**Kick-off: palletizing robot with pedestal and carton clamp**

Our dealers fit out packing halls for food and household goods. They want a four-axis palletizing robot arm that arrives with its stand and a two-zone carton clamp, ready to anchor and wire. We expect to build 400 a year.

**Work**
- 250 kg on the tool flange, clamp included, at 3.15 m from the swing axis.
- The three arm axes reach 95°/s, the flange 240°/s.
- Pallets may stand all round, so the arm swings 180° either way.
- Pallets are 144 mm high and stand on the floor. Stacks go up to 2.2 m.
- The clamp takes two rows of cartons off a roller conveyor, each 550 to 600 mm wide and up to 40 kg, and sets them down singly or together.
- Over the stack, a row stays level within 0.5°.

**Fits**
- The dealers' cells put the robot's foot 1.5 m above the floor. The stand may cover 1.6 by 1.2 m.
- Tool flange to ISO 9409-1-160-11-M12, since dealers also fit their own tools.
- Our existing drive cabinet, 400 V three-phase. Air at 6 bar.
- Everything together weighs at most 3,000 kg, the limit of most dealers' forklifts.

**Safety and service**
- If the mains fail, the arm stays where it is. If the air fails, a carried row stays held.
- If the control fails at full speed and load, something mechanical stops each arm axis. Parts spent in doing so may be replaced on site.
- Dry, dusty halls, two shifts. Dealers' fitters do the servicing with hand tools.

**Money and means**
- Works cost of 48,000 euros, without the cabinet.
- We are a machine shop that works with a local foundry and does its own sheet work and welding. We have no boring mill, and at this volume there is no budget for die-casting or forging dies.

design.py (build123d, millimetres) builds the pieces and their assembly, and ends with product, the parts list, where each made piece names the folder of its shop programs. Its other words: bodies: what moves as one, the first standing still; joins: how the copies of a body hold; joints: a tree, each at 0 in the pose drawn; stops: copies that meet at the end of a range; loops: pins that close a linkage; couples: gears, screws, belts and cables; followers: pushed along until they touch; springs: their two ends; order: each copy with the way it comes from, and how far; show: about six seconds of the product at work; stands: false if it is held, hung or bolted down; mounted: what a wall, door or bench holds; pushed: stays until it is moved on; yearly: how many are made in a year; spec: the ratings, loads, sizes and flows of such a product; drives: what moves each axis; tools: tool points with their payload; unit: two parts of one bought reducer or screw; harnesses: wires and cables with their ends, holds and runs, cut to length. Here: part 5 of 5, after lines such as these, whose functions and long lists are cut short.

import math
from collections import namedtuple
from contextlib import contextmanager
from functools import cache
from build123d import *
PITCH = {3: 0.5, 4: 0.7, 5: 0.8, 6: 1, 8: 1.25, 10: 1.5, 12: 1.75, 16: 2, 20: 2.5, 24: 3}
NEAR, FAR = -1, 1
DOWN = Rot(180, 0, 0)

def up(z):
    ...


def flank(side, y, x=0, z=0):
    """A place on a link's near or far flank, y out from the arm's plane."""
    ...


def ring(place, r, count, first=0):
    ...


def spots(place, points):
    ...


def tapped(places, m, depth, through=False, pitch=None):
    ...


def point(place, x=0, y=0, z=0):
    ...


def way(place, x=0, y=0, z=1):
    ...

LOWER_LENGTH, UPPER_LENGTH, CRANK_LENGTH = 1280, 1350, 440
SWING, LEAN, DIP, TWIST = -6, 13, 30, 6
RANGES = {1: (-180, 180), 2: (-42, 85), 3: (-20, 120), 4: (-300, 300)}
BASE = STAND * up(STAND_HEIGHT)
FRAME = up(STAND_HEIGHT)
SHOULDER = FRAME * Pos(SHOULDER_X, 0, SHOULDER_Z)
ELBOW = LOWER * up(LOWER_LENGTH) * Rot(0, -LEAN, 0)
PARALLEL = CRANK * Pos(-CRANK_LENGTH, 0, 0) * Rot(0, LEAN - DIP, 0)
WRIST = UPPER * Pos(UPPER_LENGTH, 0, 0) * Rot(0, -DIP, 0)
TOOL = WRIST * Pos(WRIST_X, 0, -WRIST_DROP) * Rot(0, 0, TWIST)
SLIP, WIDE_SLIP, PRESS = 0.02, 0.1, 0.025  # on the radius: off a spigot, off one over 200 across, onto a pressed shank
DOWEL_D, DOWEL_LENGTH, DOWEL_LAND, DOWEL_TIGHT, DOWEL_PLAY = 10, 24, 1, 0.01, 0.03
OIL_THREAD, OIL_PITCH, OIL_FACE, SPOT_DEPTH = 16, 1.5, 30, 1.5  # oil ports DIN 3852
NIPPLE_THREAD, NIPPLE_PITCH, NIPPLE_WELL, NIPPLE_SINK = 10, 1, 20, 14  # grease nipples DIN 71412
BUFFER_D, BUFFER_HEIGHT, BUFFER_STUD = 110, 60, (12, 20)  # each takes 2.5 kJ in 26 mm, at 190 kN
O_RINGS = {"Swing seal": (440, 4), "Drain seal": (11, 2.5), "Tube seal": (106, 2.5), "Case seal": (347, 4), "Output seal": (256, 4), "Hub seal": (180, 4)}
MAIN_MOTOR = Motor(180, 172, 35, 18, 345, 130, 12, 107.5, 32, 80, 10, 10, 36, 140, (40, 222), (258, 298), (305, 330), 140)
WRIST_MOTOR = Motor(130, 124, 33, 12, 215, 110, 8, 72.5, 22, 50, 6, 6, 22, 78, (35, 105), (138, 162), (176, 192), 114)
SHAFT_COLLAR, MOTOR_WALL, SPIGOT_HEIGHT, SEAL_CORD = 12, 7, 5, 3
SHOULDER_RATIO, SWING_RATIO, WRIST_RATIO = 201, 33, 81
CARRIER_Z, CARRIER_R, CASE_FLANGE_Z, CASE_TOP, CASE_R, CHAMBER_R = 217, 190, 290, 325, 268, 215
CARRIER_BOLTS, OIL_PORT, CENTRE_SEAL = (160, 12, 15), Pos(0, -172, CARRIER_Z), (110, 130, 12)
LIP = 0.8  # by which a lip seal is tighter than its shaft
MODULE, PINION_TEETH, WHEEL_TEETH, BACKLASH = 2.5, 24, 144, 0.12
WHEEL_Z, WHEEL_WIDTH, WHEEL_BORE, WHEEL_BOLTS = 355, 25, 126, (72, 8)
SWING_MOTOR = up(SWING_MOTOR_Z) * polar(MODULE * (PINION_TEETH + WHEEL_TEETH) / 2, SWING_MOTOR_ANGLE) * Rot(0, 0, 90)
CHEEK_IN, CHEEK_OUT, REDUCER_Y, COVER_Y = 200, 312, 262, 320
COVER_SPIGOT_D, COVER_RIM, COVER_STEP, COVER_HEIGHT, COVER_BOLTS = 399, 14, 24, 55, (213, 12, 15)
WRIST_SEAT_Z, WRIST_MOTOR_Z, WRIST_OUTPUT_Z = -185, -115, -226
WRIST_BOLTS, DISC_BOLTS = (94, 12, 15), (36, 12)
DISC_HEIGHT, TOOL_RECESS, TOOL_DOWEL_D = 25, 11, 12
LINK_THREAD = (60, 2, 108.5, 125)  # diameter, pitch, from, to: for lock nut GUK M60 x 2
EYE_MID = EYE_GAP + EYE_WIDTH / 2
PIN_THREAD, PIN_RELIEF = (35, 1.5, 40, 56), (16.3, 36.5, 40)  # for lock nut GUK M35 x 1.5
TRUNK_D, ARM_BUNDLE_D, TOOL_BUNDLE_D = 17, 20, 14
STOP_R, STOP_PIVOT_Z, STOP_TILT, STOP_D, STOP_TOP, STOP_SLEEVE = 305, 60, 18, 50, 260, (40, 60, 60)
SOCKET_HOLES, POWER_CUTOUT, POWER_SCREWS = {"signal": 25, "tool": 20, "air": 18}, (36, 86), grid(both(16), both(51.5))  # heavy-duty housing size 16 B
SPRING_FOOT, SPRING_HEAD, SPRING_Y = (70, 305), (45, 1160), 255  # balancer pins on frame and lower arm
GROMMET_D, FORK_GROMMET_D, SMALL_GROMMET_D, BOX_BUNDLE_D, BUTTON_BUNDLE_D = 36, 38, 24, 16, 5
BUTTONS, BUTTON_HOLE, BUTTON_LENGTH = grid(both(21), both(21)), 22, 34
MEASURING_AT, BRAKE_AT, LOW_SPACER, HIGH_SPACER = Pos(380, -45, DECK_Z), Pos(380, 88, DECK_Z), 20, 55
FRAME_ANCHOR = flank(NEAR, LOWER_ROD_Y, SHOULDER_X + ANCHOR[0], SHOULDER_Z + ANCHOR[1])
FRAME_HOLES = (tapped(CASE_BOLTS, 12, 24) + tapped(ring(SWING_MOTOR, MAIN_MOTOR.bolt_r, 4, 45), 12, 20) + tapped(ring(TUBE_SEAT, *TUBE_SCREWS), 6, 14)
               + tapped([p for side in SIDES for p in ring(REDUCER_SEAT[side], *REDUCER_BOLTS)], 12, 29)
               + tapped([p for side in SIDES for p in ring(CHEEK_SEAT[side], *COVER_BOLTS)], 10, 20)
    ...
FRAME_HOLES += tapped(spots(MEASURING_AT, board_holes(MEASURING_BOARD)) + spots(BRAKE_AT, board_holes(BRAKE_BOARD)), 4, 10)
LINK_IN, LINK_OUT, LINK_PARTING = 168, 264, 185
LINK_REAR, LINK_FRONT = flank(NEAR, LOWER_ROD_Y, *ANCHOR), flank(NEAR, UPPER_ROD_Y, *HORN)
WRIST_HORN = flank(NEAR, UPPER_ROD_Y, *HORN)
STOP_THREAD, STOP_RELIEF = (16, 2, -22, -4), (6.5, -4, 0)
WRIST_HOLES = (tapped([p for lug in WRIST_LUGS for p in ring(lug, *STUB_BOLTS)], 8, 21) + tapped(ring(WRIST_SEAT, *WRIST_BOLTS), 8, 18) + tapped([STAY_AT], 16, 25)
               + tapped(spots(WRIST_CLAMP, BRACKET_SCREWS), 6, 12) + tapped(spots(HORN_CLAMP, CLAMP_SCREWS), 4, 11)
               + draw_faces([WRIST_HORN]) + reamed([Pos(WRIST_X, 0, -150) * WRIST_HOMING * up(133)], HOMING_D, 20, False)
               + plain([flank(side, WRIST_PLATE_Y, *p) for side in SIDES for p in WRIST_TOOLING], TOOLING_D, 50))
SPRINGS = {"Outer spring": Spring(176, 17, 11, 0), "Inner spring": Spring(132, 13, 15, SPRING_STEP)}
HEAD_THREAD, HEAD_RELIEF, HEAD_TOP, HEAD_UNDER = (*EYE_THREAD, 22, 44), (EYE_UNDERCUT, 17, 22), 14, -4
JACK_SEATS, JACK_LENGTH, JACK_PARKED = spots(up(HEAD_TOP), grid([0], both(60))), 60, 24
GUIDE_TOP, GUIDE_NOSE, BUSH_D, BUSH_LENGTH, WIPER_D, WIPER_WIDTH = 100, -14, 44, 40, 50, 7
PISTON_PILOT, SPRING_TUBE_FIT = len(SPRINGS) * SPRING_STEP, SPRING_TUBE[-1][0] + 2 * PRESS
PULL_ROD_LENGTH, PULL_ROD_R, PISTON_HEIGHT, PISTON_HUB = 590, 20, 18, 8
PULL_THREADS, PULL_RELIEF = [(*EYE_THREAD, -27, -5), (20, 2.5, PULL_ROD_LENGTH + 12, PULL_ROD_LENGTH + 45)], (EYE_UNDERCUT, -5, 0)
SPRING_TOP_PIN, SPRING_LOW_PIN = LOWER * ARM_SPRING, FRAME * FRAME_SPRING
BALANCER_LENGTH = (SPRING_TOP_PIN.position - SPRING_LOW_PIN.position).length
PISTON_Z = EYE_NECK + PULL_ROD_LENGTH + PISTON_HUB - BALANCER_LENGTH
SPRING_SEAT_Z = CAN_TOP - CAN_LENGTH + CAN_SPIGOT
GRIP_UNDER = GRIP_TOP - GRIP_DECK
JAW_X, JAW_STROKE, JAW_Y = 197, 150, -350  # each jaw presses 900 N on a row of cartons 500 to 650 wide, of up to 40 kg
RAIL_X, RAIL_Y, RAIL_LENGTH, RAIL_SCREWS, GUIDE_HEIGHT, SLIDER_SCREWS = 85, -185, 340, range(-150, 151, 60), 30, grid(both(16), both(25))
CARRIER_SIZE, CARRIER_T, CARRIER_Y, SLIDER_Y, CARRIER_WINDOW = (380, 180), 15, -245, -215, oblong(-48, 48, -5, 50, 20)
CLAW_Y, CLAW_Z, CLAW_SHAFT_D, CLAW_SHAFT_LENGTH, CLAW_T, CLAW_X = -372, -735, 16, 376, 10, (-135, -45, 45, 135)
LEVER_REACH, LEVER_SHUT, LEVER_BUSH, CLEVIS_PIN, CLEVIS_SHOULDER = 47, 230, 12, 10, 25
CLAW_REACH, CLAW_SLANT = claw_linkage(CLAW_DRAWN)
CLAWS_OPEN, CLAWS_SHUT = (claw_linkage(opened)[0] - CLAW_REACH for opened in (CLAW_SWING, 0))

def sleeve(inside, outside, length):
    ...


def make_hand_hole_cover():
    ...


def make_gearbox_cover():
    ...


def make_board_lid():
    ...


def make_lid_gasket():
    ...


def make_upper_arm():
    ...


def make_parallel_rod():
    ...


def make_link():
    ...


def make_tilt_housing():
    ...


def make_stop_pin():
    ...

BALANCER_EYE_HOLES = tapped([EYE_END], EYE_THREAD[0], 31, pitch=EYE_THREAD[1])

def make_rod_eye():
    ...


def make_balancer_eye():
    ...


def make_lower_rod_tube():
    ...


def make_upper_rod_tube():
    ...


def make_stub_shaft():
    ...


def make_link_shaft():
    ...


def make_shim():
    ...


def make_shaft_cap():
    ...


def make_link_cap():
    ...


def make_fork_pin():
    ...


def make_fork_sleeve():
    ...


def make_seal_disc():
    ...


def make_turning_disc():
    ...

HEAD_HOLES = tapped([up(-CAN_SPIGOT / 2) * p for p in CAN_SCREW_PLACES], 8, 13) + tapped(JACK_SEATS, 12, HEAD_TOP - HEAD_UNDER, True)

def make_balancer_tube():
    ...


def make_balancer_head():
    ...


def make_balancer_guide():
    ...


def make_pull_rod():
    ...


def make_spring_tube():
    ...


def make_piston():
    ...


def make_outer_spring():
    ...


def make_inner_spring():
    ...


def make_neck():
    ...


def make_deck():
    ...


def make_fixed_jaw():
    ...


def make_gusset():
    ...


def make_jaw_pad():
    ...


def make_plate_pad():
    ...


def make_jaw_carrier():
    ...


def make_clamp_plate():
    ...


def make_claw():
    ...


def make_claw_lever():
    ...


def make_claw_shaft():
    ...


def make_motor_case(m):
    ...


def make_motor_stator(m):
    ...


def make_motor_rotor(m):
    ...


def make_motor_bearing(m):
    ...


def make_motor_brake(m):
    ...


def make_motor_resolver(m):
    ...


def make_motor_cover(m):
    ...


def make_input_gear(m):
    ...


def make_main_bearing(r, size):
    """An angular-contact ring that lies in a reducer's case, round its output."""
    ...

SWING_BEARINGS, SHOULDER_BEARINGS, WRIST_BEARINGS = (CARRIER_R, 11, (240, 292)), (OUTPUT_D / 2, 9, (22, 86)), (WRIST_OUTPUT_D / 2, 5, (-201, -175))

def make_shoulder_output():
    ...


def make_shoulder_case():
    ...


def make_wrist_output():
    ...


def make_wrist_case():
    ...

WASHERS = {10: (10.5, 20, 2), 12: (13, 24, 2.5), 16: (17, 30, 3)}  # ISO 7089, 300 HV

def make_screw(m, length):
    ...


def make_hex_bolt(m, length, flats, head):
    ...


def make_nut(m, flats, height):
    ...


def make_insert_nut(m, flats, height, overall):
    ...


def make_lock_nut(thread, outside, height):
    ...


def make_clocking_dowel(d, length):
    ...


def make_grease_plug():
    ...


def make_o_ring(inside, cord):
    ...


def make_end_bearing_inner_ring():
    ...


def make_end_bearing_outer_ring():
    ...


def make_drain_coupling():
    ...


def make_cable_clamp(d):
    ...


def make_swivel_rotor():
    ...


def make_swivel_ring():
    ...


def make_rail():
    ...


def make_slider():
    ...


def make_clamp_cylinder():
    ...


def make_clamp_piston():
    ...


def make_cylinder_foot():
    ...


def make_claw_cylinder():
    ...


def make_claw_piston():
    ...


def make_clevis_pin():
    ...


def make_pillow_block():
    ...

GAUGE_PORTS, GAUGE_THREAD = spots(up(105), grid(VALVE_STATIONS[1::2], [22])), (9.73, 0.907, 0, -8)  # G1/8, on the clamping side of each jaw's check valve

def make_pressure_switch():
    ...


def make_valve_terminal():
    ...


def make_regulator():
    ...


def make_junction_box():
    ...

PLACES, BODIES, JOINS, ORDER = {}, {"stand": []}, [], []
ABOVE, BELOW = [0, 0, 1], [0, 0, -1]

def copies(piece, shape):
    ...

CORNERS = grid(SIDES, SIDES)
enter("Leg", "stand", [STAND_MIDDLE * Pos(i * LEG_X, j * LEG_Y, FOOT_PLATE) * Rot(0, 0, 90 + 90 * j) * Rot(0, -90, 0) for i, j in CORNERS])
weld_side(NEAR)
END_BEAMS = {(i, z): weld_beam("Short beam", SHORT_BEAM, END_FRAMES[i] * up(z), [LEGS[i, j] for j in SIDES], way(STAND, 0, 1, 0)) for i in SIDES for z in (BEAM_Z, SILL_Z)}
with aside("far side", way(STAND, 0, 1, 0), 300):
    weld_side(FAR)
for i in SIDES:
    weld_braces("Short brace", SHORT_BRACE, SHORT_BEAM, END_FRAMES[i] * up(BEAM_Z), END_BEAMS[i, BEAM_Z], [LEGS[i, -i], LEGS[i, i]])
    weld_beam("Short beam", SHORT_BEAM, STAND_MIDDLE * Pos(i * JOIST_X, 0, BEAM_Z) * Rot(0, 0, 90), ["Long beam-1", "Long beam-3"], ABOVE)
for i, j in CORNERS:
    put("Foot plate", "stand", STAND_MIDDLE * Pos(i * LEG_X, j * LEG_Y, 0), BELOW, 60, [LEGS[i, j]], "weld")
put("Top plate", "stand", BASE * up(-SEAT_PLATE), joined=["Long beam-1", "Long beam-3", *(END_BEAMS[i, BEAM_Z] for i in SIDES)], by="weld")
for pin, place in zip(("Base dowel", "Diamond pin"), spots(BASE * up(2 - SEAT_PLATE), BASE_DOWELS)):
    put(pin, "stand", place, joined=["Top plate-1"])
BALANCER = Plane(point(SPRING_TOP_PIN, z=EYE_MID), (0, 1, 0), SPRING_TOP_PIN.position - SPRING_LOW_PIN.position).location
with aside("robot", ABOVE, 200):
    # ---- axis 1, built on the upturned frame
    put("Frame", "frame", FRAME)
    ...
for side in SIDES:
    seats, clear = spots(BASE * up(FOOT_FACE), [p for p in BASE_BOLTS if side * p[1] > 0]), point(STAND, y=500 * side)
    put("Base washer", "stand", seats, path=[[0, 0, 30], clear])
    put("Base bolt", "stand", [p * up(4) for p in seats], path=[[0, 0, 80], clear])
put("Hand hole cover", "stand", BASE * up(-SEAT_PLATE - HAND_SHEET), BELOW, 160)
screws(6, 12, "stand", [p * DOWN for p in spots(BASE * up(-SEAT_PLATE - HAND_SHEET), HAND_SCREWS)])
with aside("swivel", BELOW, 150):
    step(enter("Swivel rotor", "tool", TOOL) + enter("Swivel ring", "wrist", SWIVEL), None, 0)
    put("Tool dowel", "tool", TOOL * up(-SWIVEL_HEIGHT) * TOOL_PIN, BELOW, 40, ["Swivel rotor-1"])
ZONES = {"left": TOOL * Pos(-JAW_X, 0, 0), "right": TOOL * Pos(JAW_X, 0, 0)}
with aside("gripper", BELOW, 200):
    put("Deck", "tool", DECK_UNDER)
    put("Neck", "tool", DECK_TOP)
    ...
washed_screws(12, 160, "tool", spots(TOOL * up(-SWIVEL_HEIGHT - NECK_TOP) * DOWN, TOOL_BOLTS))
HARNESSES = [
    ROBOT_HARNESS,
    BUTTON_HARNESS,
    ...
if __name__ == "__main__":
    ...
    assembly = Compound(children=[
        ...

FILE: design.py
        *copies("Shim", make_shim()),  # Shim
        *copies("Stub shaft", make_stub_shaft()),  # Stub shaft
        *copies("Screw M8x25", make_screw(8, 25)),  # Screw M8x25
        *copies("Grease plug", make_grease_plug()),  # Grease plug
        *copies("Shoulder case", make_shoulder_case()),  # Shoulder case
        *copies("Shoulder main bearing", make_main_bearing(*SHOULDER_BEARINGS[:2])),  # Shoulder main bearing
        *copies("Shoulder output", make_shoulder_output()),  # Shoulder output
        *copies("Case seal", make_o_ring(*O_RINGS["Case seal"])),  # Case seal
        *copies("Output seal", make_o_ring(*O_RINGS["Output seal"])),  # Output seal
        *copies("Hub seal", make_o_ring(*O_RINGS["Hub seal"])),  # Hub seal
        *copies("Reducer dowel", make_clocking_dowel(DOWEL_D, DOWEL_LENGTH)),  # Reducer dowel
        *copies("Screw M12x60", make_screw(12, 60)),  # Screw M12x60
        *copies("Screw M16x150", make_screw(16, 150)),  # Screw M16x150
        *copies("Gearbox cover", make_gearbox_cover()),  # Gearbox cover
        *copies("Cover seal", make_o_ring(393, 3.5)),  # Cover seal
        *copies("Screw M10x30", make_screw(10, 30)),  # Screw M10x30
        *copies("Drain coupling", make_drain_coupling()),  # Drain coupling
        *copies("Shoulder input gear", make_input_gear(MAIN_MOTOR)),  # Shoulder input gear
        *copies("Screw M10x80", make_screw(10, 80)),  # Screw M10x80
        *copies("Upper arm", make_upper_arm()),  # Upper arm
        *copies("Link shaft", make_link_shaft()),  # Link shaft
        *copies("Shaft cap", make_shaft_cap()),  # Shaft cap
        *copies("Parallel rod", make_parallel_rod()),  # Parallel rod
        *copies("End bearing inner ring", make_end_bearing_inner_ring()),  # End bearing inner ring
        *copies("End bearing outer ring", make_end_bearing_outer_ring()),  # End bearing outer ring
        *copies("Fork pin", make_fork_pin()),  # Fork pin
        *copies("Fork sleeve", make_fork_sleeve()),  # Fork sleeve
        *copies("Screw M12x40", make_screw(12, 40)),  # Screw M12x40
        *copies("Tilt housing", make_tilt_housing()),  # Tilt housing
        *copies("Wrist case", make_wrist_case()),  # Wrist case
        *copies("Wrist main bearing", make_main_bearing(*WRIST_BEARINGS[:2])),  # Wrist main bearing
        *copies("Wrist output", make_wrist_output()),  # Wrist output
        *copies("Screw M8x35", make_screw(8, 35)),  # Screw M8x35
        *copies("Wrist motor case", make_motor_case(WRIST_MOTOR)),  # Wrist motor case
        *copies("Wrist motor stator", make_motor_stator(WRIST_MOTOR)),  # Wrist motor stator
        *copies("Wrist motor brake", make_motor_brake(WRIST_MOTOR)),  # Wrist motor brake
        *copies("Wrist motor resolver", make_motor_resolver(WRIST_MOTOR)),  # Wrist motor resolver
        *copies("Wrist motor cover", make_motor_cover(WRIST_MOTOR)),  # Wrist motor cover
        *copies("Wrist motor bearing", make_motor_bearing(WRIST_MOTOR)),  # Wrist motor bearing
        *copies("Wrist motor rotor", make_motor_rotor(WRIST_MOTOR)),  # Wrist motor rotor
        *copies("Wrist motor seal", make_o_ring(WRIST_MOTOR.seal, SEAL_CORD)),  # Wrist motor seal
        *copies("Wrist input gear", make_input_gear(WRIST_MOTOR)),  # Wrist input gear
        *copies("Screw M6x40", make_screw(6, 40)),  # Screw M6x40
        *copies("Turning disc", make_turning_disc()),  # Turning disc
        *copies("Stop pin", make_stop_pin()),  # Stop pin
        *copies("Tool clamp", make_cable_clamp(TOOL_BUNDLE_D)),  # Tool clamp
        *copies("Screw M4x25", make_screw(4, 25)),  # Screw M4x25
        *copies("Link", make_link()),  # Link
        *copies("Link lock nut", make_lock_nut(60, 80, 16)),  # Link lock nut
        *copies("Link cap", make_link_cap()),  # Link cap
        *copies("Screw M6x16", make_screw(6, 16)),  # Screw M6x16
        *copies("Lower rod tube", make_lower_rod_tube()),  # Lower rod tube
        *copies("Rod eye", make_rod_eye()),  # Rod eye
        *copies("Seal disc", make_seal_disc()),  # Seal disc
        *copies("Pin lock nut", make_lock_nut(35, 50, 11)),  # Pin lock nut
        *copies("Upper rod tube", make_upper_rod_tube()),  # Upper rod tube
        *copies("Balancer guide", make_balancer_guide()),  # Balancer guide
        *copies("Guide bush", sleeve(40.06, BUSH_D + 2 * PRESS, BUSH_LENGTH)),  # Guide bush
        *copies("Rod wiper", sleeve(2 * PULL_ROD_R - LIP, WIPER_D, WIPER_WIDTH)),  # Rod wiper
        *copies("Spring tube", make_spring_tube()),  # Spring tube
        *copies("Outer spring", make_outer_spring()),  # Outer spring
        *copies("Inner spring", make_inner_spring()),  # Inner spring
        *copies("Pull rod", make_pull_rod()),  # Pull rod
        *copies("Piston", make_piston()),  # Piston
        *copies("Piston nut", make_insert_nut(20, 30, 18, 24)),  # Piston nut
        *copies("Balancer tube", make_balancer_tube()),  # Balancer tube
        *copies("Balancer head", make_balancer_head()),  # Balancer head
        *copies("Screw M8x16", make_screw(8, 16)),  # Screw M8x16
        *copies("Balancer eye", make_balancer_eye()),  # Balancer eye
        *copies("Jacking screw", make_hex_bolt(12, JACK_LENGTH, 18, 7.5)),  # Jacking screw
        *copies("Jacking nut", make_nut(12, 18, 10.8)),  # Jacking nut
        *copies("Lid gasket", make_lid_gasket()),  # Lid gasket
        *copies("Board lid", make_board_lid()),  # Board lid
        *copies("Base washer", sleeve(25, 44, 4)),  # Base washer
        *copies("Base bolt", make_hex_bolt(24, 65, 36, 15)),  # Base bolt
        *copies("Hand hole cover", make_hand_hole_cover()),  # Hand hole cover
        *copies("Tool dowel", make_clocking_dowel(TOOL_DOWEL_D, 2 * TOOL_DOWEL_D)),  # Tool dowel
        *copies("Swivel rotor", make_swivel_rotor()),  # Swivel rotor
        *copies("Swivel ring", make_swivel_ring()),  # Swivel ring
        *copies("Deck", make_deck()),  # Deck
        *copies("Neck", make_neck()),  # Neck
        *copies("Washer M10", sleeve(*WASHERS[10])),  # Washer M10
        *copies("Screw M10x35", make_screw(10, 35)),  # Screw M10x35
        *copies("Fixed jaw", make_fixed_jaw()),  # Fixed jaw
        *copies("Gusset", make_gusset()),  # Gusset
        *copies("Jaw pad", make_jaw_pad()),  # Jaw pad
        *copies("Valve terminal", make_valve_terminal()),  # Valve terminal
        *copies("Pressure switch", make_pressure_switch()),  # Pressure switch
        *copies("Regulator", make_regulator()),  # Regulator
        *copies("Junction box", make_junction_box()),  # Junction box
        *copies("Rail", make_rail()),  # Rail
        *copies("Slider", make_slider()),  # Slider
        *copies("Screw M5x20", make_screw(5, 20)),  # Screw M5x20
        *copies("Jaw carrier", make_jaw_carrier()),  # Jaw carrier
        *copies("Clamp cylinder", make_clamp_cylinder()),  # Clamp cylinder

        *copies("Clamp piston", make_clamp_piston()),  # Clamp piston
        *copies("Screw M6x25", make_screw(6, 25)),  # Screw M6x25
        *copies("Clamp plate", make_clamp_plate()),  # Clamp plate
        *copies("Plate pad", make_plate_pad()),  # Plate pad
        *copies("Claw shaft", make_claw_shaft()),  # Claw shaft
        *copies("Claw lever", make_claw_lever()),  # Claw lever
        *copies("Claw", make_claw()),  # Claw
        *copies("Lever bush", sleeve(CLEVIS_PIN + 2 * SLIP, LEVER_BUSH + 2 * SLIP, CLAW_T)),  # Lever bush
        *copies("Pillow block", make_pillow_block()),  # Pillow block
        *copies("Cylinder foot", make_cylinder_foot()),  # Cylinder foot
        *copies("Claw cylinder", make_claw_cylinder()),  # Claw cylinder
        *copies("Claw piston", make_claw_piston()),  # Claw piston
        *copies("Clevis pin", make_clevis_pin()),  # Clevis pin
        *copies("Clevis nut", make_insert_nut(8, 13, 6.8, 9.2)),  # Clevis nut
        *copies("Washer M12", sleeve(*WASHERS[12])),  # Washer M12
        *copies("Screw M12x160", make_screw(12, 160)),  # Screw M12x160
    ])


WHITE, IRON, STEEL, SHAFT_STEEL, SHEET_ALUMINIUM = "#dad7cc paint", "ductile iron", "mild steel S235", "alloy steel 42CrMo4", "aluminium 5052-H32"


def male(d, pitch, z0, z1):
    return {"male": True, "d": d, "pitch": pitch, "from": [0, 0, z0], "to": [0, 0, z1]}


def female(d, pitch, z0, z1, place=Pos()):
    return {"male": False, "d": d, "pitch": pitch, "from": point(place, z=z0), "to": point(place, z=z1)}


def taps(holes):
    return [female(h.d, h.pitch, 0, -h.depth, h.place) for h in holes if h.kind == "tap"]


def made(names, material, finish, **words):
    return {name: {"folder": name.lower().replace(" ", "_"), "material": material, "finish": finish, **words} for name in names.split(", ")}


def bought(name, finish, material, grams, threads=()):
    return {"bought": name, "finish": finish, "material": material, "grams": grams, **({"threads": threads} if threads else {})}


def motor_parts(size, m, name, grams):
    looks = {"case": (WHITE, "aluminium"), "stator": ("copper", "steel"), "rotor": ("steel", "steel"), "bearing": ("steel", "steel"), "brake": ("blackened steel", "steel"),
             "resolver": ("brass", "steel"), "cover": (WHITE, "aluminium")}
    return {f"{size} motor {part}": bought(name, *look, g, [female(m.end_screw, PITCH[m.end_screw], -m.reach, 26 - m.reach)] * (part == "rotor"))
            for (part, look), g in zip(looks.items(), grams)}


def hinge(name, on, moves, place, axis=(0, 1, 0), **words):
    return {"name": name, "type": "hinge", "on": on, "moves": moves, "at": point(place), "axis": list(axis), **words}


def slide(name, on, moves, place, axis, limits):
    return {"name": name, "type": "slide", "on": on, "moves": moves, "at": point(place), "axis": axis, "range": limits}


def pinned(a, b, place, axis=(0, 1, 0)):
    return {"between": [a, b], "at": point(place), "axis": list(axis)}


def travel_of(axis, drawn):
    return [limit - drawn for limit in RANGES[axis]]


def gripping(jaw, claw):
    return {f"{zone} {joint}": value for zone in ZONES for joint, value in (("jaw", jaw), ("claw cylinder", claw))}


def arm_at(swing, lean, dip, twist):
    return {"axis 1": swing - SWING, "axis 2": lean - LEAN, "axis 3": dip - DIP, "axis 4": twist - TWIST}


SWING_UNIT = "hollow cycloidal reducer 536 mm, 33:1, 4900 N m, with main bearings and seals"
SHOULDER_UNIT = "cycloidal reducer 395 mm, 201:1, 7000 N m, 17500 peak, with input gear, main bearings and seal"
WRIST_UNIT = "cycloidal reducer 206 mm, 81:1, 550 N m, with input gear, motor flange, main bearings and seal"
TAPER_UNIT, END_UNIT = "tapered roller bearing 32013 X, 65 x 100 x 23", "sealed spherical roller bearing BS2-2208, 40 x 80 x 28"
SWIVEL_UNIT, GUIDE_UNIT = "rotary union with slip ring, 1 x air 10 bar, 4 x 24 V 4 A", "ball guide size 20, rail 340 with one block"
# the clamp cylinders' low mounting feet are drawn as one with their barrels
RAM_UNIT = "air cylinder 50 x 150, 6 bar, with side feet, rod flange and two-point position sensor"
TILTER_UNIT = "round air cylinder 32 x 80, 6 bar, with pivot foot, clevis and two-point position sensor"
JOINT_UNIT = "ball-bearing rotary air joint for 10 mm hose, 10 bar"
SHORTEST = math.hypot(*SPRING_HEAD) - math.hypot(*SPRING_FOOT)

product = {
    "name": "Four-axis palletizing robot with pedestal and carton clamp",
    "yearly": 400,
    "pieces": {
        **made("Leg, Long beam, Short beam, Long brace, Short brace, Foot plate, Top plate, Lower rod tube, Upper rod tube, Balancer tube", STEEL, WHITE),
        **made("Base, Gearbox cover, Lower arm, Upper arm, Crank, Parallel rod, Link", IRON, WHITE),
        **made("Frame", IRON, WHITE, threads=taps(FRAME_HOLES)),
        **made("Tilt housing", IRON, WHITE, threads=taps(WRIST_HOLES)),
        **made("Rod eye", "cast steel", WHITE),
        **made("Balancer eye", "cast steel", WHITE, threads=taps(BALANCER_EYE_HOLES)),
        **made("Connector plate, Release plate, Board lid, Shaft cap, Hand hole cover", STEEL, WHITE),
        **made("Cable bracket, Cranked bracket, Joint bracket", "structural steel S355", "zinc steel"),
        **made("Connector gasket, Lid gasket", "foam", "black rubber"),
        **made("Jaw pad, Plate pad, Slot grommet", "rubber NBR", "black rubber"),
        **made("Swing wheel", SHAFT_STEEL, "steel"),
        **made("Swing pinion", "case-hardening steel 16MnCr5", "steel"),
        **made("Shim", "stainless steel 430", "stainless steel"),
        **made("Stop pin", "steel C45", "zinc steel", threads=[male(*STOP_THREAD)]),
        **made("Swing stop", "structural steel S355", "blackened steel"),
        **made("Stop dog", SHAFT_STEEL, "blackened steel"),
        **made("Stub shaft, Fork pin, Fork sleeve", SHAFT_STEEL, WHITE),
        **made("Link shaft", SHAFT_STEEL, WHITE, threads=[male(*LINK_THREAD)]),
        **made("Pivot pin", SHAFT_STEEL, WHITE, threads=[male(*PIN_THREAD)]),
        **made("Seal disc, Balancer guide, Buffer bar", "steel C45", WHITE),
        **made("Link cap", "aluminium 6061-T6", WHITE),
        **made("Turning disc, Piston, Cable tube", "steel C45", "blackened steel"),
        **made("Balancer head", "steel C45", WHITE, threads=[male(*HEAD_THREAD), *taps(HEAD_HOLES)]),
        **made("Pull rod", "hardened shaft steel", "chrome", threads=[male(*t) for t in PULL_THREADS]),
        **made(", ".join(SPRINGS), "spring steel", "blackened steel"),
        **made("Spring tube", "acetal (POM)", "white plastic"),
        **made("Measuring board, Brake board", "FR4", "green plastic"),
        **made("Neck", "aluminium A356", "dark grey paint"),
        **made("Deck, Fixed jaw, Gusset, Jaw carrier", "aluminium 6061-T6", "aluminium"),
        **made("Clamp plate", SHEET_ALUMINIUM, "aluminium"),
        **made("Claw, Claw lever, Claw shaft", "stainless steel 304", "stainless steel"),
        **motor_parts("Main", MAIN_MOTOR, "AC servo motor 400 V 11 kW, 42 N m at 23 A, 105 peak, to 3500 rpm, with 24 V 50 N m brake and resolver", (6000, 15500, 9000, 200, 3300, 300, 800)),
        **motor_parts("Wrist", WRIST_MOTOR, "AC servo motor 400 V 2 kW, 8 N m at 4.5 A, 22 peak, to 3500 rpm, with 24 V 12 N m brake and resolver", (1800, 3200, 2100, 100, 900, 200, 400)),
        "Swing carrier": bought(SWING_UNIT, "steel", "steel", 72000, taps(tapped([p * DOWN for p in ring(up(CARRIER_Z), *CARRIER_BOLTS)], 16, 36))),
        "Swing case": bought(SWING_UNIT, WHITE, "steel", 52000),
        "Swing centre gear": bought(SWING_UNIT, "steel", "steel", 5000, taps(tapped(ring(up(WHEEL_Z), *WHEEL_BOLTS), 8, 20))),
        "Swing main bearing": bought(SWING_UNIT, "chrome", "steel", 3500),
        "Shoulder case": bought(SHOULDER_UNIT, "blackened steel", "steel", 29500),
        "Shoulder output": bought(SHOULDER_UNIT, "steel", "steel", 43500),
        "Shoulder input gear": bought(SHOULDER_UNIT, "steel", "steel", 1000),
        "Shoulder main bearing": bought(SHOULDER_UNIT, "chrome", "steel", 1700),
        "Wrist case": bought(WRIST_UNIT, WHITE, "steel", 7500, taps(tapped(ring(up(WRIST_MOTOR_Z), WRIST_MOTOR.bolt_r, 4, 45), 8, 20))),
        "Wrist output": bought(WRIST_UNIT, "steel", "steel", 5800, taps(tapped([p * DOWN for p in ring(up(WRIST_OUTPUT_Z), *DISC_BOLTS)], 10, 20))),
        "Wrist input gear": bought(WRIST_UNIT, "steel", "steel", 330),
        "Wrist main bearing": bought(WRIST_UNIT, "chrome", "steel", 250),
        "Main motor seal": bought("O-ring NBR 140 x 3", "black rubber", "rubber NBR", 4),
        "Wrist motor seal": bought("O-ring NBR 114 x 3", "black rubber", "rubber NBR", 3),
        "Cover seal": bought("O-ring NBR 393 x 3.5", "black rubber", "rubber NBR", 15),
        **{name: {"bought": f"ORING {inside}x{cord}"} for name, (inside, cord) in O_RINGS.items()},
        "Centre seal": bought("radial shaft seal NBR 110 x 130 x 12", "black rubber", "rubber NBR", 70),
        "Rod wiper": bought("cased rod wiper NBR 40 x 50 x 7", "black rubber", "rubber NBR", 12),
        "Shaft seal": bought("radial shaft seal NBR 80 x 100 x 7", "black rubber", "rubber NBR", 35),
        "Taper cone": bought(TAPER_UNIT, "steel", "bearing steel 100Cr6", 410),
        "Taper cup": bought(TAPER_UNIT, "steel", "bearing steel 100Cr6", 220),
        "End bearing inner ring": bought(END_UNIT, "steel", "bearing steel 100Cr6", 290),
        "End bearing outer ring": bought(END_UNIT, "steel", "bearing steel 100Cr6", 290),
        "Pin lock nut": bought("self-locking slotted nut GUK M35 x 1.5", WHITE, "steel", 65, [female(35, 1.5, 0, 11)]),
        "Link lock nut": bought("self-locking slotted nut GUK M60 x 2", "steel", "steel", 220, [female(60, 2, 0, 16)]),
        "Oil plug": bought("magnetic oil plug M16 x 1.5 with bonded seal", "blackened steel", "steel", 32, [male(OIL_THREAD, OIL_PITCH, 0, -12)]),
        "Drain coupling": bought("oil drain coupling M16 x 1.5 with seal and cap", "blackened steel", "steel", 110, [male(OIL_THREAD, OIL_PITCH, 0, -12)]),
        "Grease nipple": bought("grease nipple DIN 71412 A M10 x 1", "zinc steel", "steel", 7, [male(NIPPLE_THREAD, NIPPLE_PITCH, 0, -5.5)]),
        "Grease plug": bought("screw plug DIN 908 M10 x 1", "zinc steel", "steel", 7, [male(NIPPLE_THREAD, NIPPLE_PITCH, 0, -7)]),
        "End cap": bought("sealing end cap NBR 90 x 7", "black rubber", "rubber NBR", 55),
        "Draw washer": bought("shaft end washer 13 x 44 x 8", "zinc steel", "steel", 87),
        "Jacking screw": {"bought": "ISO4017 M12x60"},
        "Jacking nut": {"bought": "ISO4032 M12"},
        "Stop sleeve": bought("polyurethane buffer sleeve 40 x 60 x 60, 90 Shore A", "black rubber", "TPU", 115),
        "Lever bush": bought("wrapped bronze bush with PTFE lining 10 x 12 x 10", "bronze", "bronze", 3),
        **{name: bought("polyurethane buffer 110 x 60, 90 Shore A, 2.5 kJ, with bonded end plates and M12 stud", finish, "TPU", 1050, [male(BUFFER_STUD[0], PITCH[BUFFER_STUD[0]], 0, 4 - BUFFER_STUD[1])])
           for name, finish in (("Buffer", "black rubber"), ("Tail buffer", WHITE))},
        "Guide bush": bought("wrapped bronze bush with PTFE lining 40 x 44 x 40", "bronze", "bronze", 85),
        "Pinion washer": bought("shaft end washer 11 x 44 x 4", "blackened steel", "steel", 45),
        "Low spacer": bought("hexagon spacer M4 x 20, male and female", "brass", "brass", 7, [male(4, 0.7, 0, -8), female(4, 0.7, LOW_SPACER, LOW_SPACER - 10)]),
        "High spacer": bought("hexagon spacer M4 x 55, male and female", "brass", "brass", 20, [male(4, 0.7, 0, -8), female(4, 0.7, HIGH_SPACER, HIGH_SPACER - 10)]),
        "Battery": bought("lithium backup battery 3.6 V 2.6 Ah, fused, with leads", "black plastic", "ABS", 40),
        "Grommet": bought("slit rubber grommet 16 x 36", "black rubber", "rubber NBR", 22),  # its cable holes are drawn as one
        "Fork grommet": bought(f"slit rubber grommet {ARM_BUNDLE_D} x {FORK_GROMMET_D}", "black rubber", "rubber NBR", 22),
        "Small grommet": bought("slit rubber grommet 5 x 24", "black rubber", "rubber NBR", 12),
        "Gasket sleeve": bought("distance sleeve 6.3 x 8 x 3.5", "zinc steel", "steel", 0.5),
        "Release button": bought("push button 22 mm with guard collar and potted leads, IP67, 48 V DC 3 A", "stainless steel", "stainless steel 304", 45, [male(BUTTON_HOLE, 1, 0, -16)]),
        "Button nut": bought("panel nut M22 x 1", "nickel", "brass", 4, [female(BUTTON_HOLE, 1, 0, 3)]),
        **{f"{name} clamp": bought(f"split cable clamp {d} mm", "black plastic", "PP", 18) for name, d in (("Trunk", TRUNK_D), ("Arm", ARM_BUNDLE_D), ("Tool", TOOL_BUNDLE_D))},
        "Power socket": bought("heavy-duty bulkhead socket 16 B, 16 pins and earth, 830 V 40 A", "grey paint", "aluminium", 230),
        **{f"{name.title()} socket": bought(title, "nickel", "brass", 60, [male(SOCKET_HOLES[name], 1.5, 0, -14)])
           for name, title in (("signal", "bulkhead socket M23, 12 pins, 160 V 8 A"), ("tool", "bulkhead socket M17, 5 pins, 60 V 8 A"), ("air", "bulkhead air coupling 10 mm, 10 bar"))},
        **{f"{name.title()} socket nut": bought(f"bulkhead nut M{d} x 1.5", "nickel", "brass", 7, [female(d, 1.5, 0, 4)]) for name, d in SOCKET_HOLES.items()},
        "Swivel rotor": bought(SWIVEL_UNIT, "dark grey paint", "aluminium", 7000),
        "Swivel ring": bought(SWIVEL_UNIT, "black paint", "aluminium", 2400),
        "Rail": bought(GUIDE_UNIT, "steel", "steel", 750),
        "Slider": bought(GUIDE_UNIT, "steel", "steel", 400, taps(tapped(spots(up(GUIDE_HEIGHT), SLIDER_SCREWS), 5, 8))),
        "Clamp cylinder": bought(RAM_UNIT, "aluminium", "aluminium", 1700),
        "Clamp piston": bought(RAM_UNIT, "chrome", "steel", 750),
        "Cylinder foot": bought(TILTER_UNIT, "aluminium", "aluminium", 110),
        "Claw cylinder": bought(TILTER_UNIT, "stainless steel", "stainless steel 304", 420),
        "Claw piston": bought(TILTER_UNIT, "chrome", "steel", 280),
        "Pillow block": bought("polymer pillow block 16 mm, closed end", "grey plastic", "PA6-GF30", 25),
        "Valve terminal": bought("valve terminal, four 5/2 valves with check valves, 24 V 6 W, 10 bar", "black plastic", "PA6-GF30", 2200,
                                 [female(*GAUGE_THREAD[:3], -10, p) for p in GAUGE_PORTS]),
        "Pressure switch": bought("pressure switch G1/8, 0 to 10 bar, 24 V PNP, with M8 socket", "black plastic", "PA6-GF30", 45, [male(*GAUGE_THREAD)]),
        "Air joint body": bought(JOINT_UNIT, "nickel", "brass", 190),
        "Air joint rotor": bought(JOINT_UNIT, "nickel", "brass", 50),
        "Regulator": bought("air pressure regulator with gauge, 10 bar", "black plastic", "aluminium", 700),
        "Junction box": bought("field bus box 24 V, 12 inputs and 4 outputs", "light grey plastic", "PC", 900),
        "Base bolt": {"bought": "ISO4017 M24x65"},
        "Base washer": {"bought": "ISO7089 M24"},
        "Tube washer": {"bought": "ISO7089 M6"},
        "Base dowel": {"bought": "ISO2338 20x60"},
        "Diamond pin": bought("hardened diamond locating pin 20 x 60", "steel", "steel", 115),
        "Stop axle": {"bought": "ISO2338 20x140"},
        "Reducer dowel": bought("hardened diamond locating pin 10 x 24", "steel", "steel", 11),
        "Tool dowel": bought("hardened diamond locating pin 12 x 24", "steel", "steel", 16),
        **{f"Washer M{m}": {"bought": f"ISO7089 M{m}"} for m in WASHERS},
        "Clevis pin": bought("shoulder screw ISO 7379 10 x 25, M8", "blackened steel", "steel", 30, [male(8, 1.25, -CLEVIS_SHOULDER, -CLEVIS_SHOULDER - 13)]),
        "Clevis nut": {"bought": "ISO7040 M8"},
        "Piston nut": {"bought": "ISO7040 M20"},
        **{name: {"bought": name.replace("Screw", "ISO4762")} for name in PLACES if name.startswith("Screw")},
    },
    "bodies": BODIES,
    "joins": JOINS,
    "joints": [
        hinge("axis 1", "stand", "frame", FRAME * up(CASE_FLANGE_Z), ABOVE, range=travel_of(1, SWING)),
        hinge("swing stop", "stand", "swing stop", STOP_AT, way(BASE, -1, 0, 0), range=[0, 2 * STOP_TILT]),
        # the controller keeps 20 to 160 degrees between the arms; each range is given with the other axis where it leaves the whole range free
        hinge("axis 2", "frame", "lower arm", SHOULDER * flank(FAR, REDUCER_Y), range=travel_of(2, LEAN), after={"axis 3": 21 - DIP}),
        hinge("axis 3", "frame", "crank", SHOULDER * flank(NEAR, REDUCER_Y), range=travel_of(3, DIP), after={"axis 2": 50 - LEAN}),
        hinge("elbow", "lower arm", "upper arm", ELBOW),
        hinge("parallel rod", "crank", "parallel rod", PARALLEL),
        hinge("link", "lower arm", "link", ELBOW * flank(NEAR, (LINK_IN + LINK_OUT) / 2)),
        hinge("lower rod", "frame", "lower rod", FRAME * FRAME_ANCHOR * up(EYE_MID)),
        hinge("wrist pivot", "upper arm", "wrist", WRIST),
        hinge("upper rod", "link", "upper rod", ELBOW * LINK_FRONT * up(EYE_MID)),
        hinge("axis 4", "wrist", "tool", AXIS_4 * up(WRIST_SEAT_Z), ABOVE, range=travel_of(4, TWIST)),
        hinge("balancer", "lower arm", "balancer", BALANCER),
        slide("pull rod", "balancer", "pull rod", BALANCER * up(SPRING_SEAT_Z), way(BALANCER, z=-1), [SHORTEST - BALANCER_LENGTH - 1, 275]),
        hinge("swing wheel", "frame", "swing wheel", FRAME * up(CASE_TOP), ABOVE),
        hinge("rotor 1", "frame", "rotor 1", FRAME * SWING_MOTOR, ABOVE),
        hinge("rotor 2", "frame", "rotor 2", SHOULDER * flank(FAR, COVER_Y + COVER_HEIGHT)),
        hinge("rotor 3", "frame", "rotor 3", SHOULDER * flank(NEAR, COVER_Y + COVER_HEIGHT)),
        hinge("rotor 4", "wrist", "rotor 4", AXIS_4 * up(WRIST_MOTOR_Z), ABOVE),
        *(joint for (zone, middle), tilter in zip(ZONES.items(), PLACES["Claw cylinder"]) for joint in (
            slide(f"{zone} jaw", "tool", f"{zone} jaw", middle * Pos(0, SLIDER_Y, GRIP_UNDER - GUIDE_HEIGHT), way(TOOL, 0, 1, 0), [0, JAW_STROKE]),
            hinge(f"{zone} claw barrel", f"{zone} jaw", f"{zone} claw barrel", tilter, way(TOOL, 1, 0, 0)),
            slide(f"{zone} claw cylinder", f"{zone} claw barrel", f"{zone} claw piston", tilter * up(-100), way(tilter, z=-1), [CLAWS_OPEN, CLAWS_SHUT]),
            hinge(f"{zone} claws", f"{zone} jaw", f"{zone} claws", middle * Pos(0, CLAW_Y, CLAW_Z), way(TOOL, 1, 0, 0)))),
    ],
    "loops": [
        pinned("parallel rod", "upper arm", PARALLEL * up(LOWER_LENGTH)),
        pinned("lower rod", "link", ELBOW * LINK_REAR * up(EYE_MID)),
        pinned("upper rod", "wrist", WRIST * WRIST_HORN * up(EYE_MID)),
        pinned("pull rod", "frame", SPRING_LOW_PIN * up(EYE_MID)),
        *(pinned(f"{zone} claws", f"{zone} claw piston", tilter * up(-CLAW_REACH), way(TOOL, 1, 0, 0)) for zone, tilter in zip(ZONES, PLACES["Claw cylinder"])),
    ],
    "followers": [{"joint": "swing stop", "between": ["Stop sleeve-1", "Stop dog-1"], "pushed": True}],
    "stops": [{"joint": "swing stop", "at": tilt, "between": ["Swing stop-1", "Base-1"]} for tilt in (0, 2 * STOP_TILT)],
    "couples": [
        {"follows": "swing wheel", "drive": "axis 1", "ratio": SWING_RATIO, "between": ["Swing centre gear-1", "Swing carrier-1"], "unit": True},
        {"follows": "rotor 1", "drive": "swing wheel", "ratio": -WHEEL_TEETH / PINION_TEETH, "between": ["Swing pinion-1", "Swing wheel-1"]},
        {"follows": "rotor 2", "drive": "axis 2", "ratio": SHOULDER_RATIO, "between": ["Shoulder input gear-1", "Shoulder output-1"], "unit": True},
        {"follows": "rotor 3", "drive": "axis 3", "ratio": SHOULDER_RATIO, "between": ["Shoulder input gear-2", "Shoulder output-2"], "unit": True},
        {"follows": "rotor 4", "drive": "axis 4", "ratio": WRIST_RATIO, "between": ["Wrist input gear-1", "Wrist output-1"], "unit": True},
    ],
    "springs": [{"copy": f"{name}-1", "from": ["balancer", point(BALANCER, z=SPRING_SEAT_Z + s.step)], "to": ["pull rod", point(BALANCER, z=PISTON_Z + PISTON_PILOT - s.step)]}
                for name, s in SPRINGS.items()],
    # the main gears pass 80% of the motor's 1.83 N m an ampere; with the rated load axis 2 holds up to 4550 N m beyond its balancer, and axis 3 up to 4900
    "drives": [
        *({"joint": f"axis {n}", "by": [f"Main motor stator-{n}", f"Main motor rotor-{n}"], "rated": rated, "peak": peak, "speed": 95, "brake": True}
          for n, rated, peak in ((1, 4900, 12000), (2, 6750, 16800), (3, 6750, 16800))),
        {"joint": "axis 4", "by": ["Wrist motor stator-1", "Wrist motor rotor-1"], "rated": 550, "peak": 1400, "speed": 240, "brake": True},
        *({"joint": f"{zone} jaw", "by": [f"Clamp cylinder-{k + 1}", f"Clamp piston-{k + 1}"], "rated": 900, "peak": 990, "speed": 300} for k, zone in enumerate(ZONES)),
        *({"joint": f"{zone} claw cylinder", "by": [f"Claw cylinder-{k + 1}", f"Claw piston-{k + 1}"], "rated": 370, "peak": 410, "speed": 200} for k, zone in enumerate(ZONES)),
    ],
    # the rated 250 kg include the gripper's 110; here they are counted on top of it, which asks 5800 and 6350 N m of these axes
    "tools": [{"on": "Turning disc-1", "at": point(TOOL), "payload_kg": 250}],
    "harnesses": HARNESSES,
    "order": ORDER,
    "show": [
        {"move": {**arm_at(-75, 28, 55, -69), **gripping(0, CLAWS_OPEN)}, "seconds": 1.6},
        {"move": gripping(120, CLAWS_SHUT), "seconds": 0.7},
        {"move": arm_at(-60, 0, 10, -30), "seconds": 1},
        {"move": arm_at(20, 35, 27, 110), "seconds": 1.4},
        {"move": gripping(120, CLAWS_OPEN), "seconds": 0.7},
        {"move": arm_at(20, 36, 31, 110), "seconds": 0.3},
        {"move": gripping(0, CLAWS_OPEN), "seconds": 0.6},
        {"move": {**arm_at(SWING, LEAN, DIP, TWIST), **gripping(0, 0)}, "seconds": 1},
    ],
    "stands": False,
    "mounted": [f"Foot plate-{k + 1}" for k in range(len(CORNERS))],
    "spec": {"grams": 2600000, "volts": 400, "watts": 3000, "mates": [["Turning disc-1", "PCD 160"]]},
}
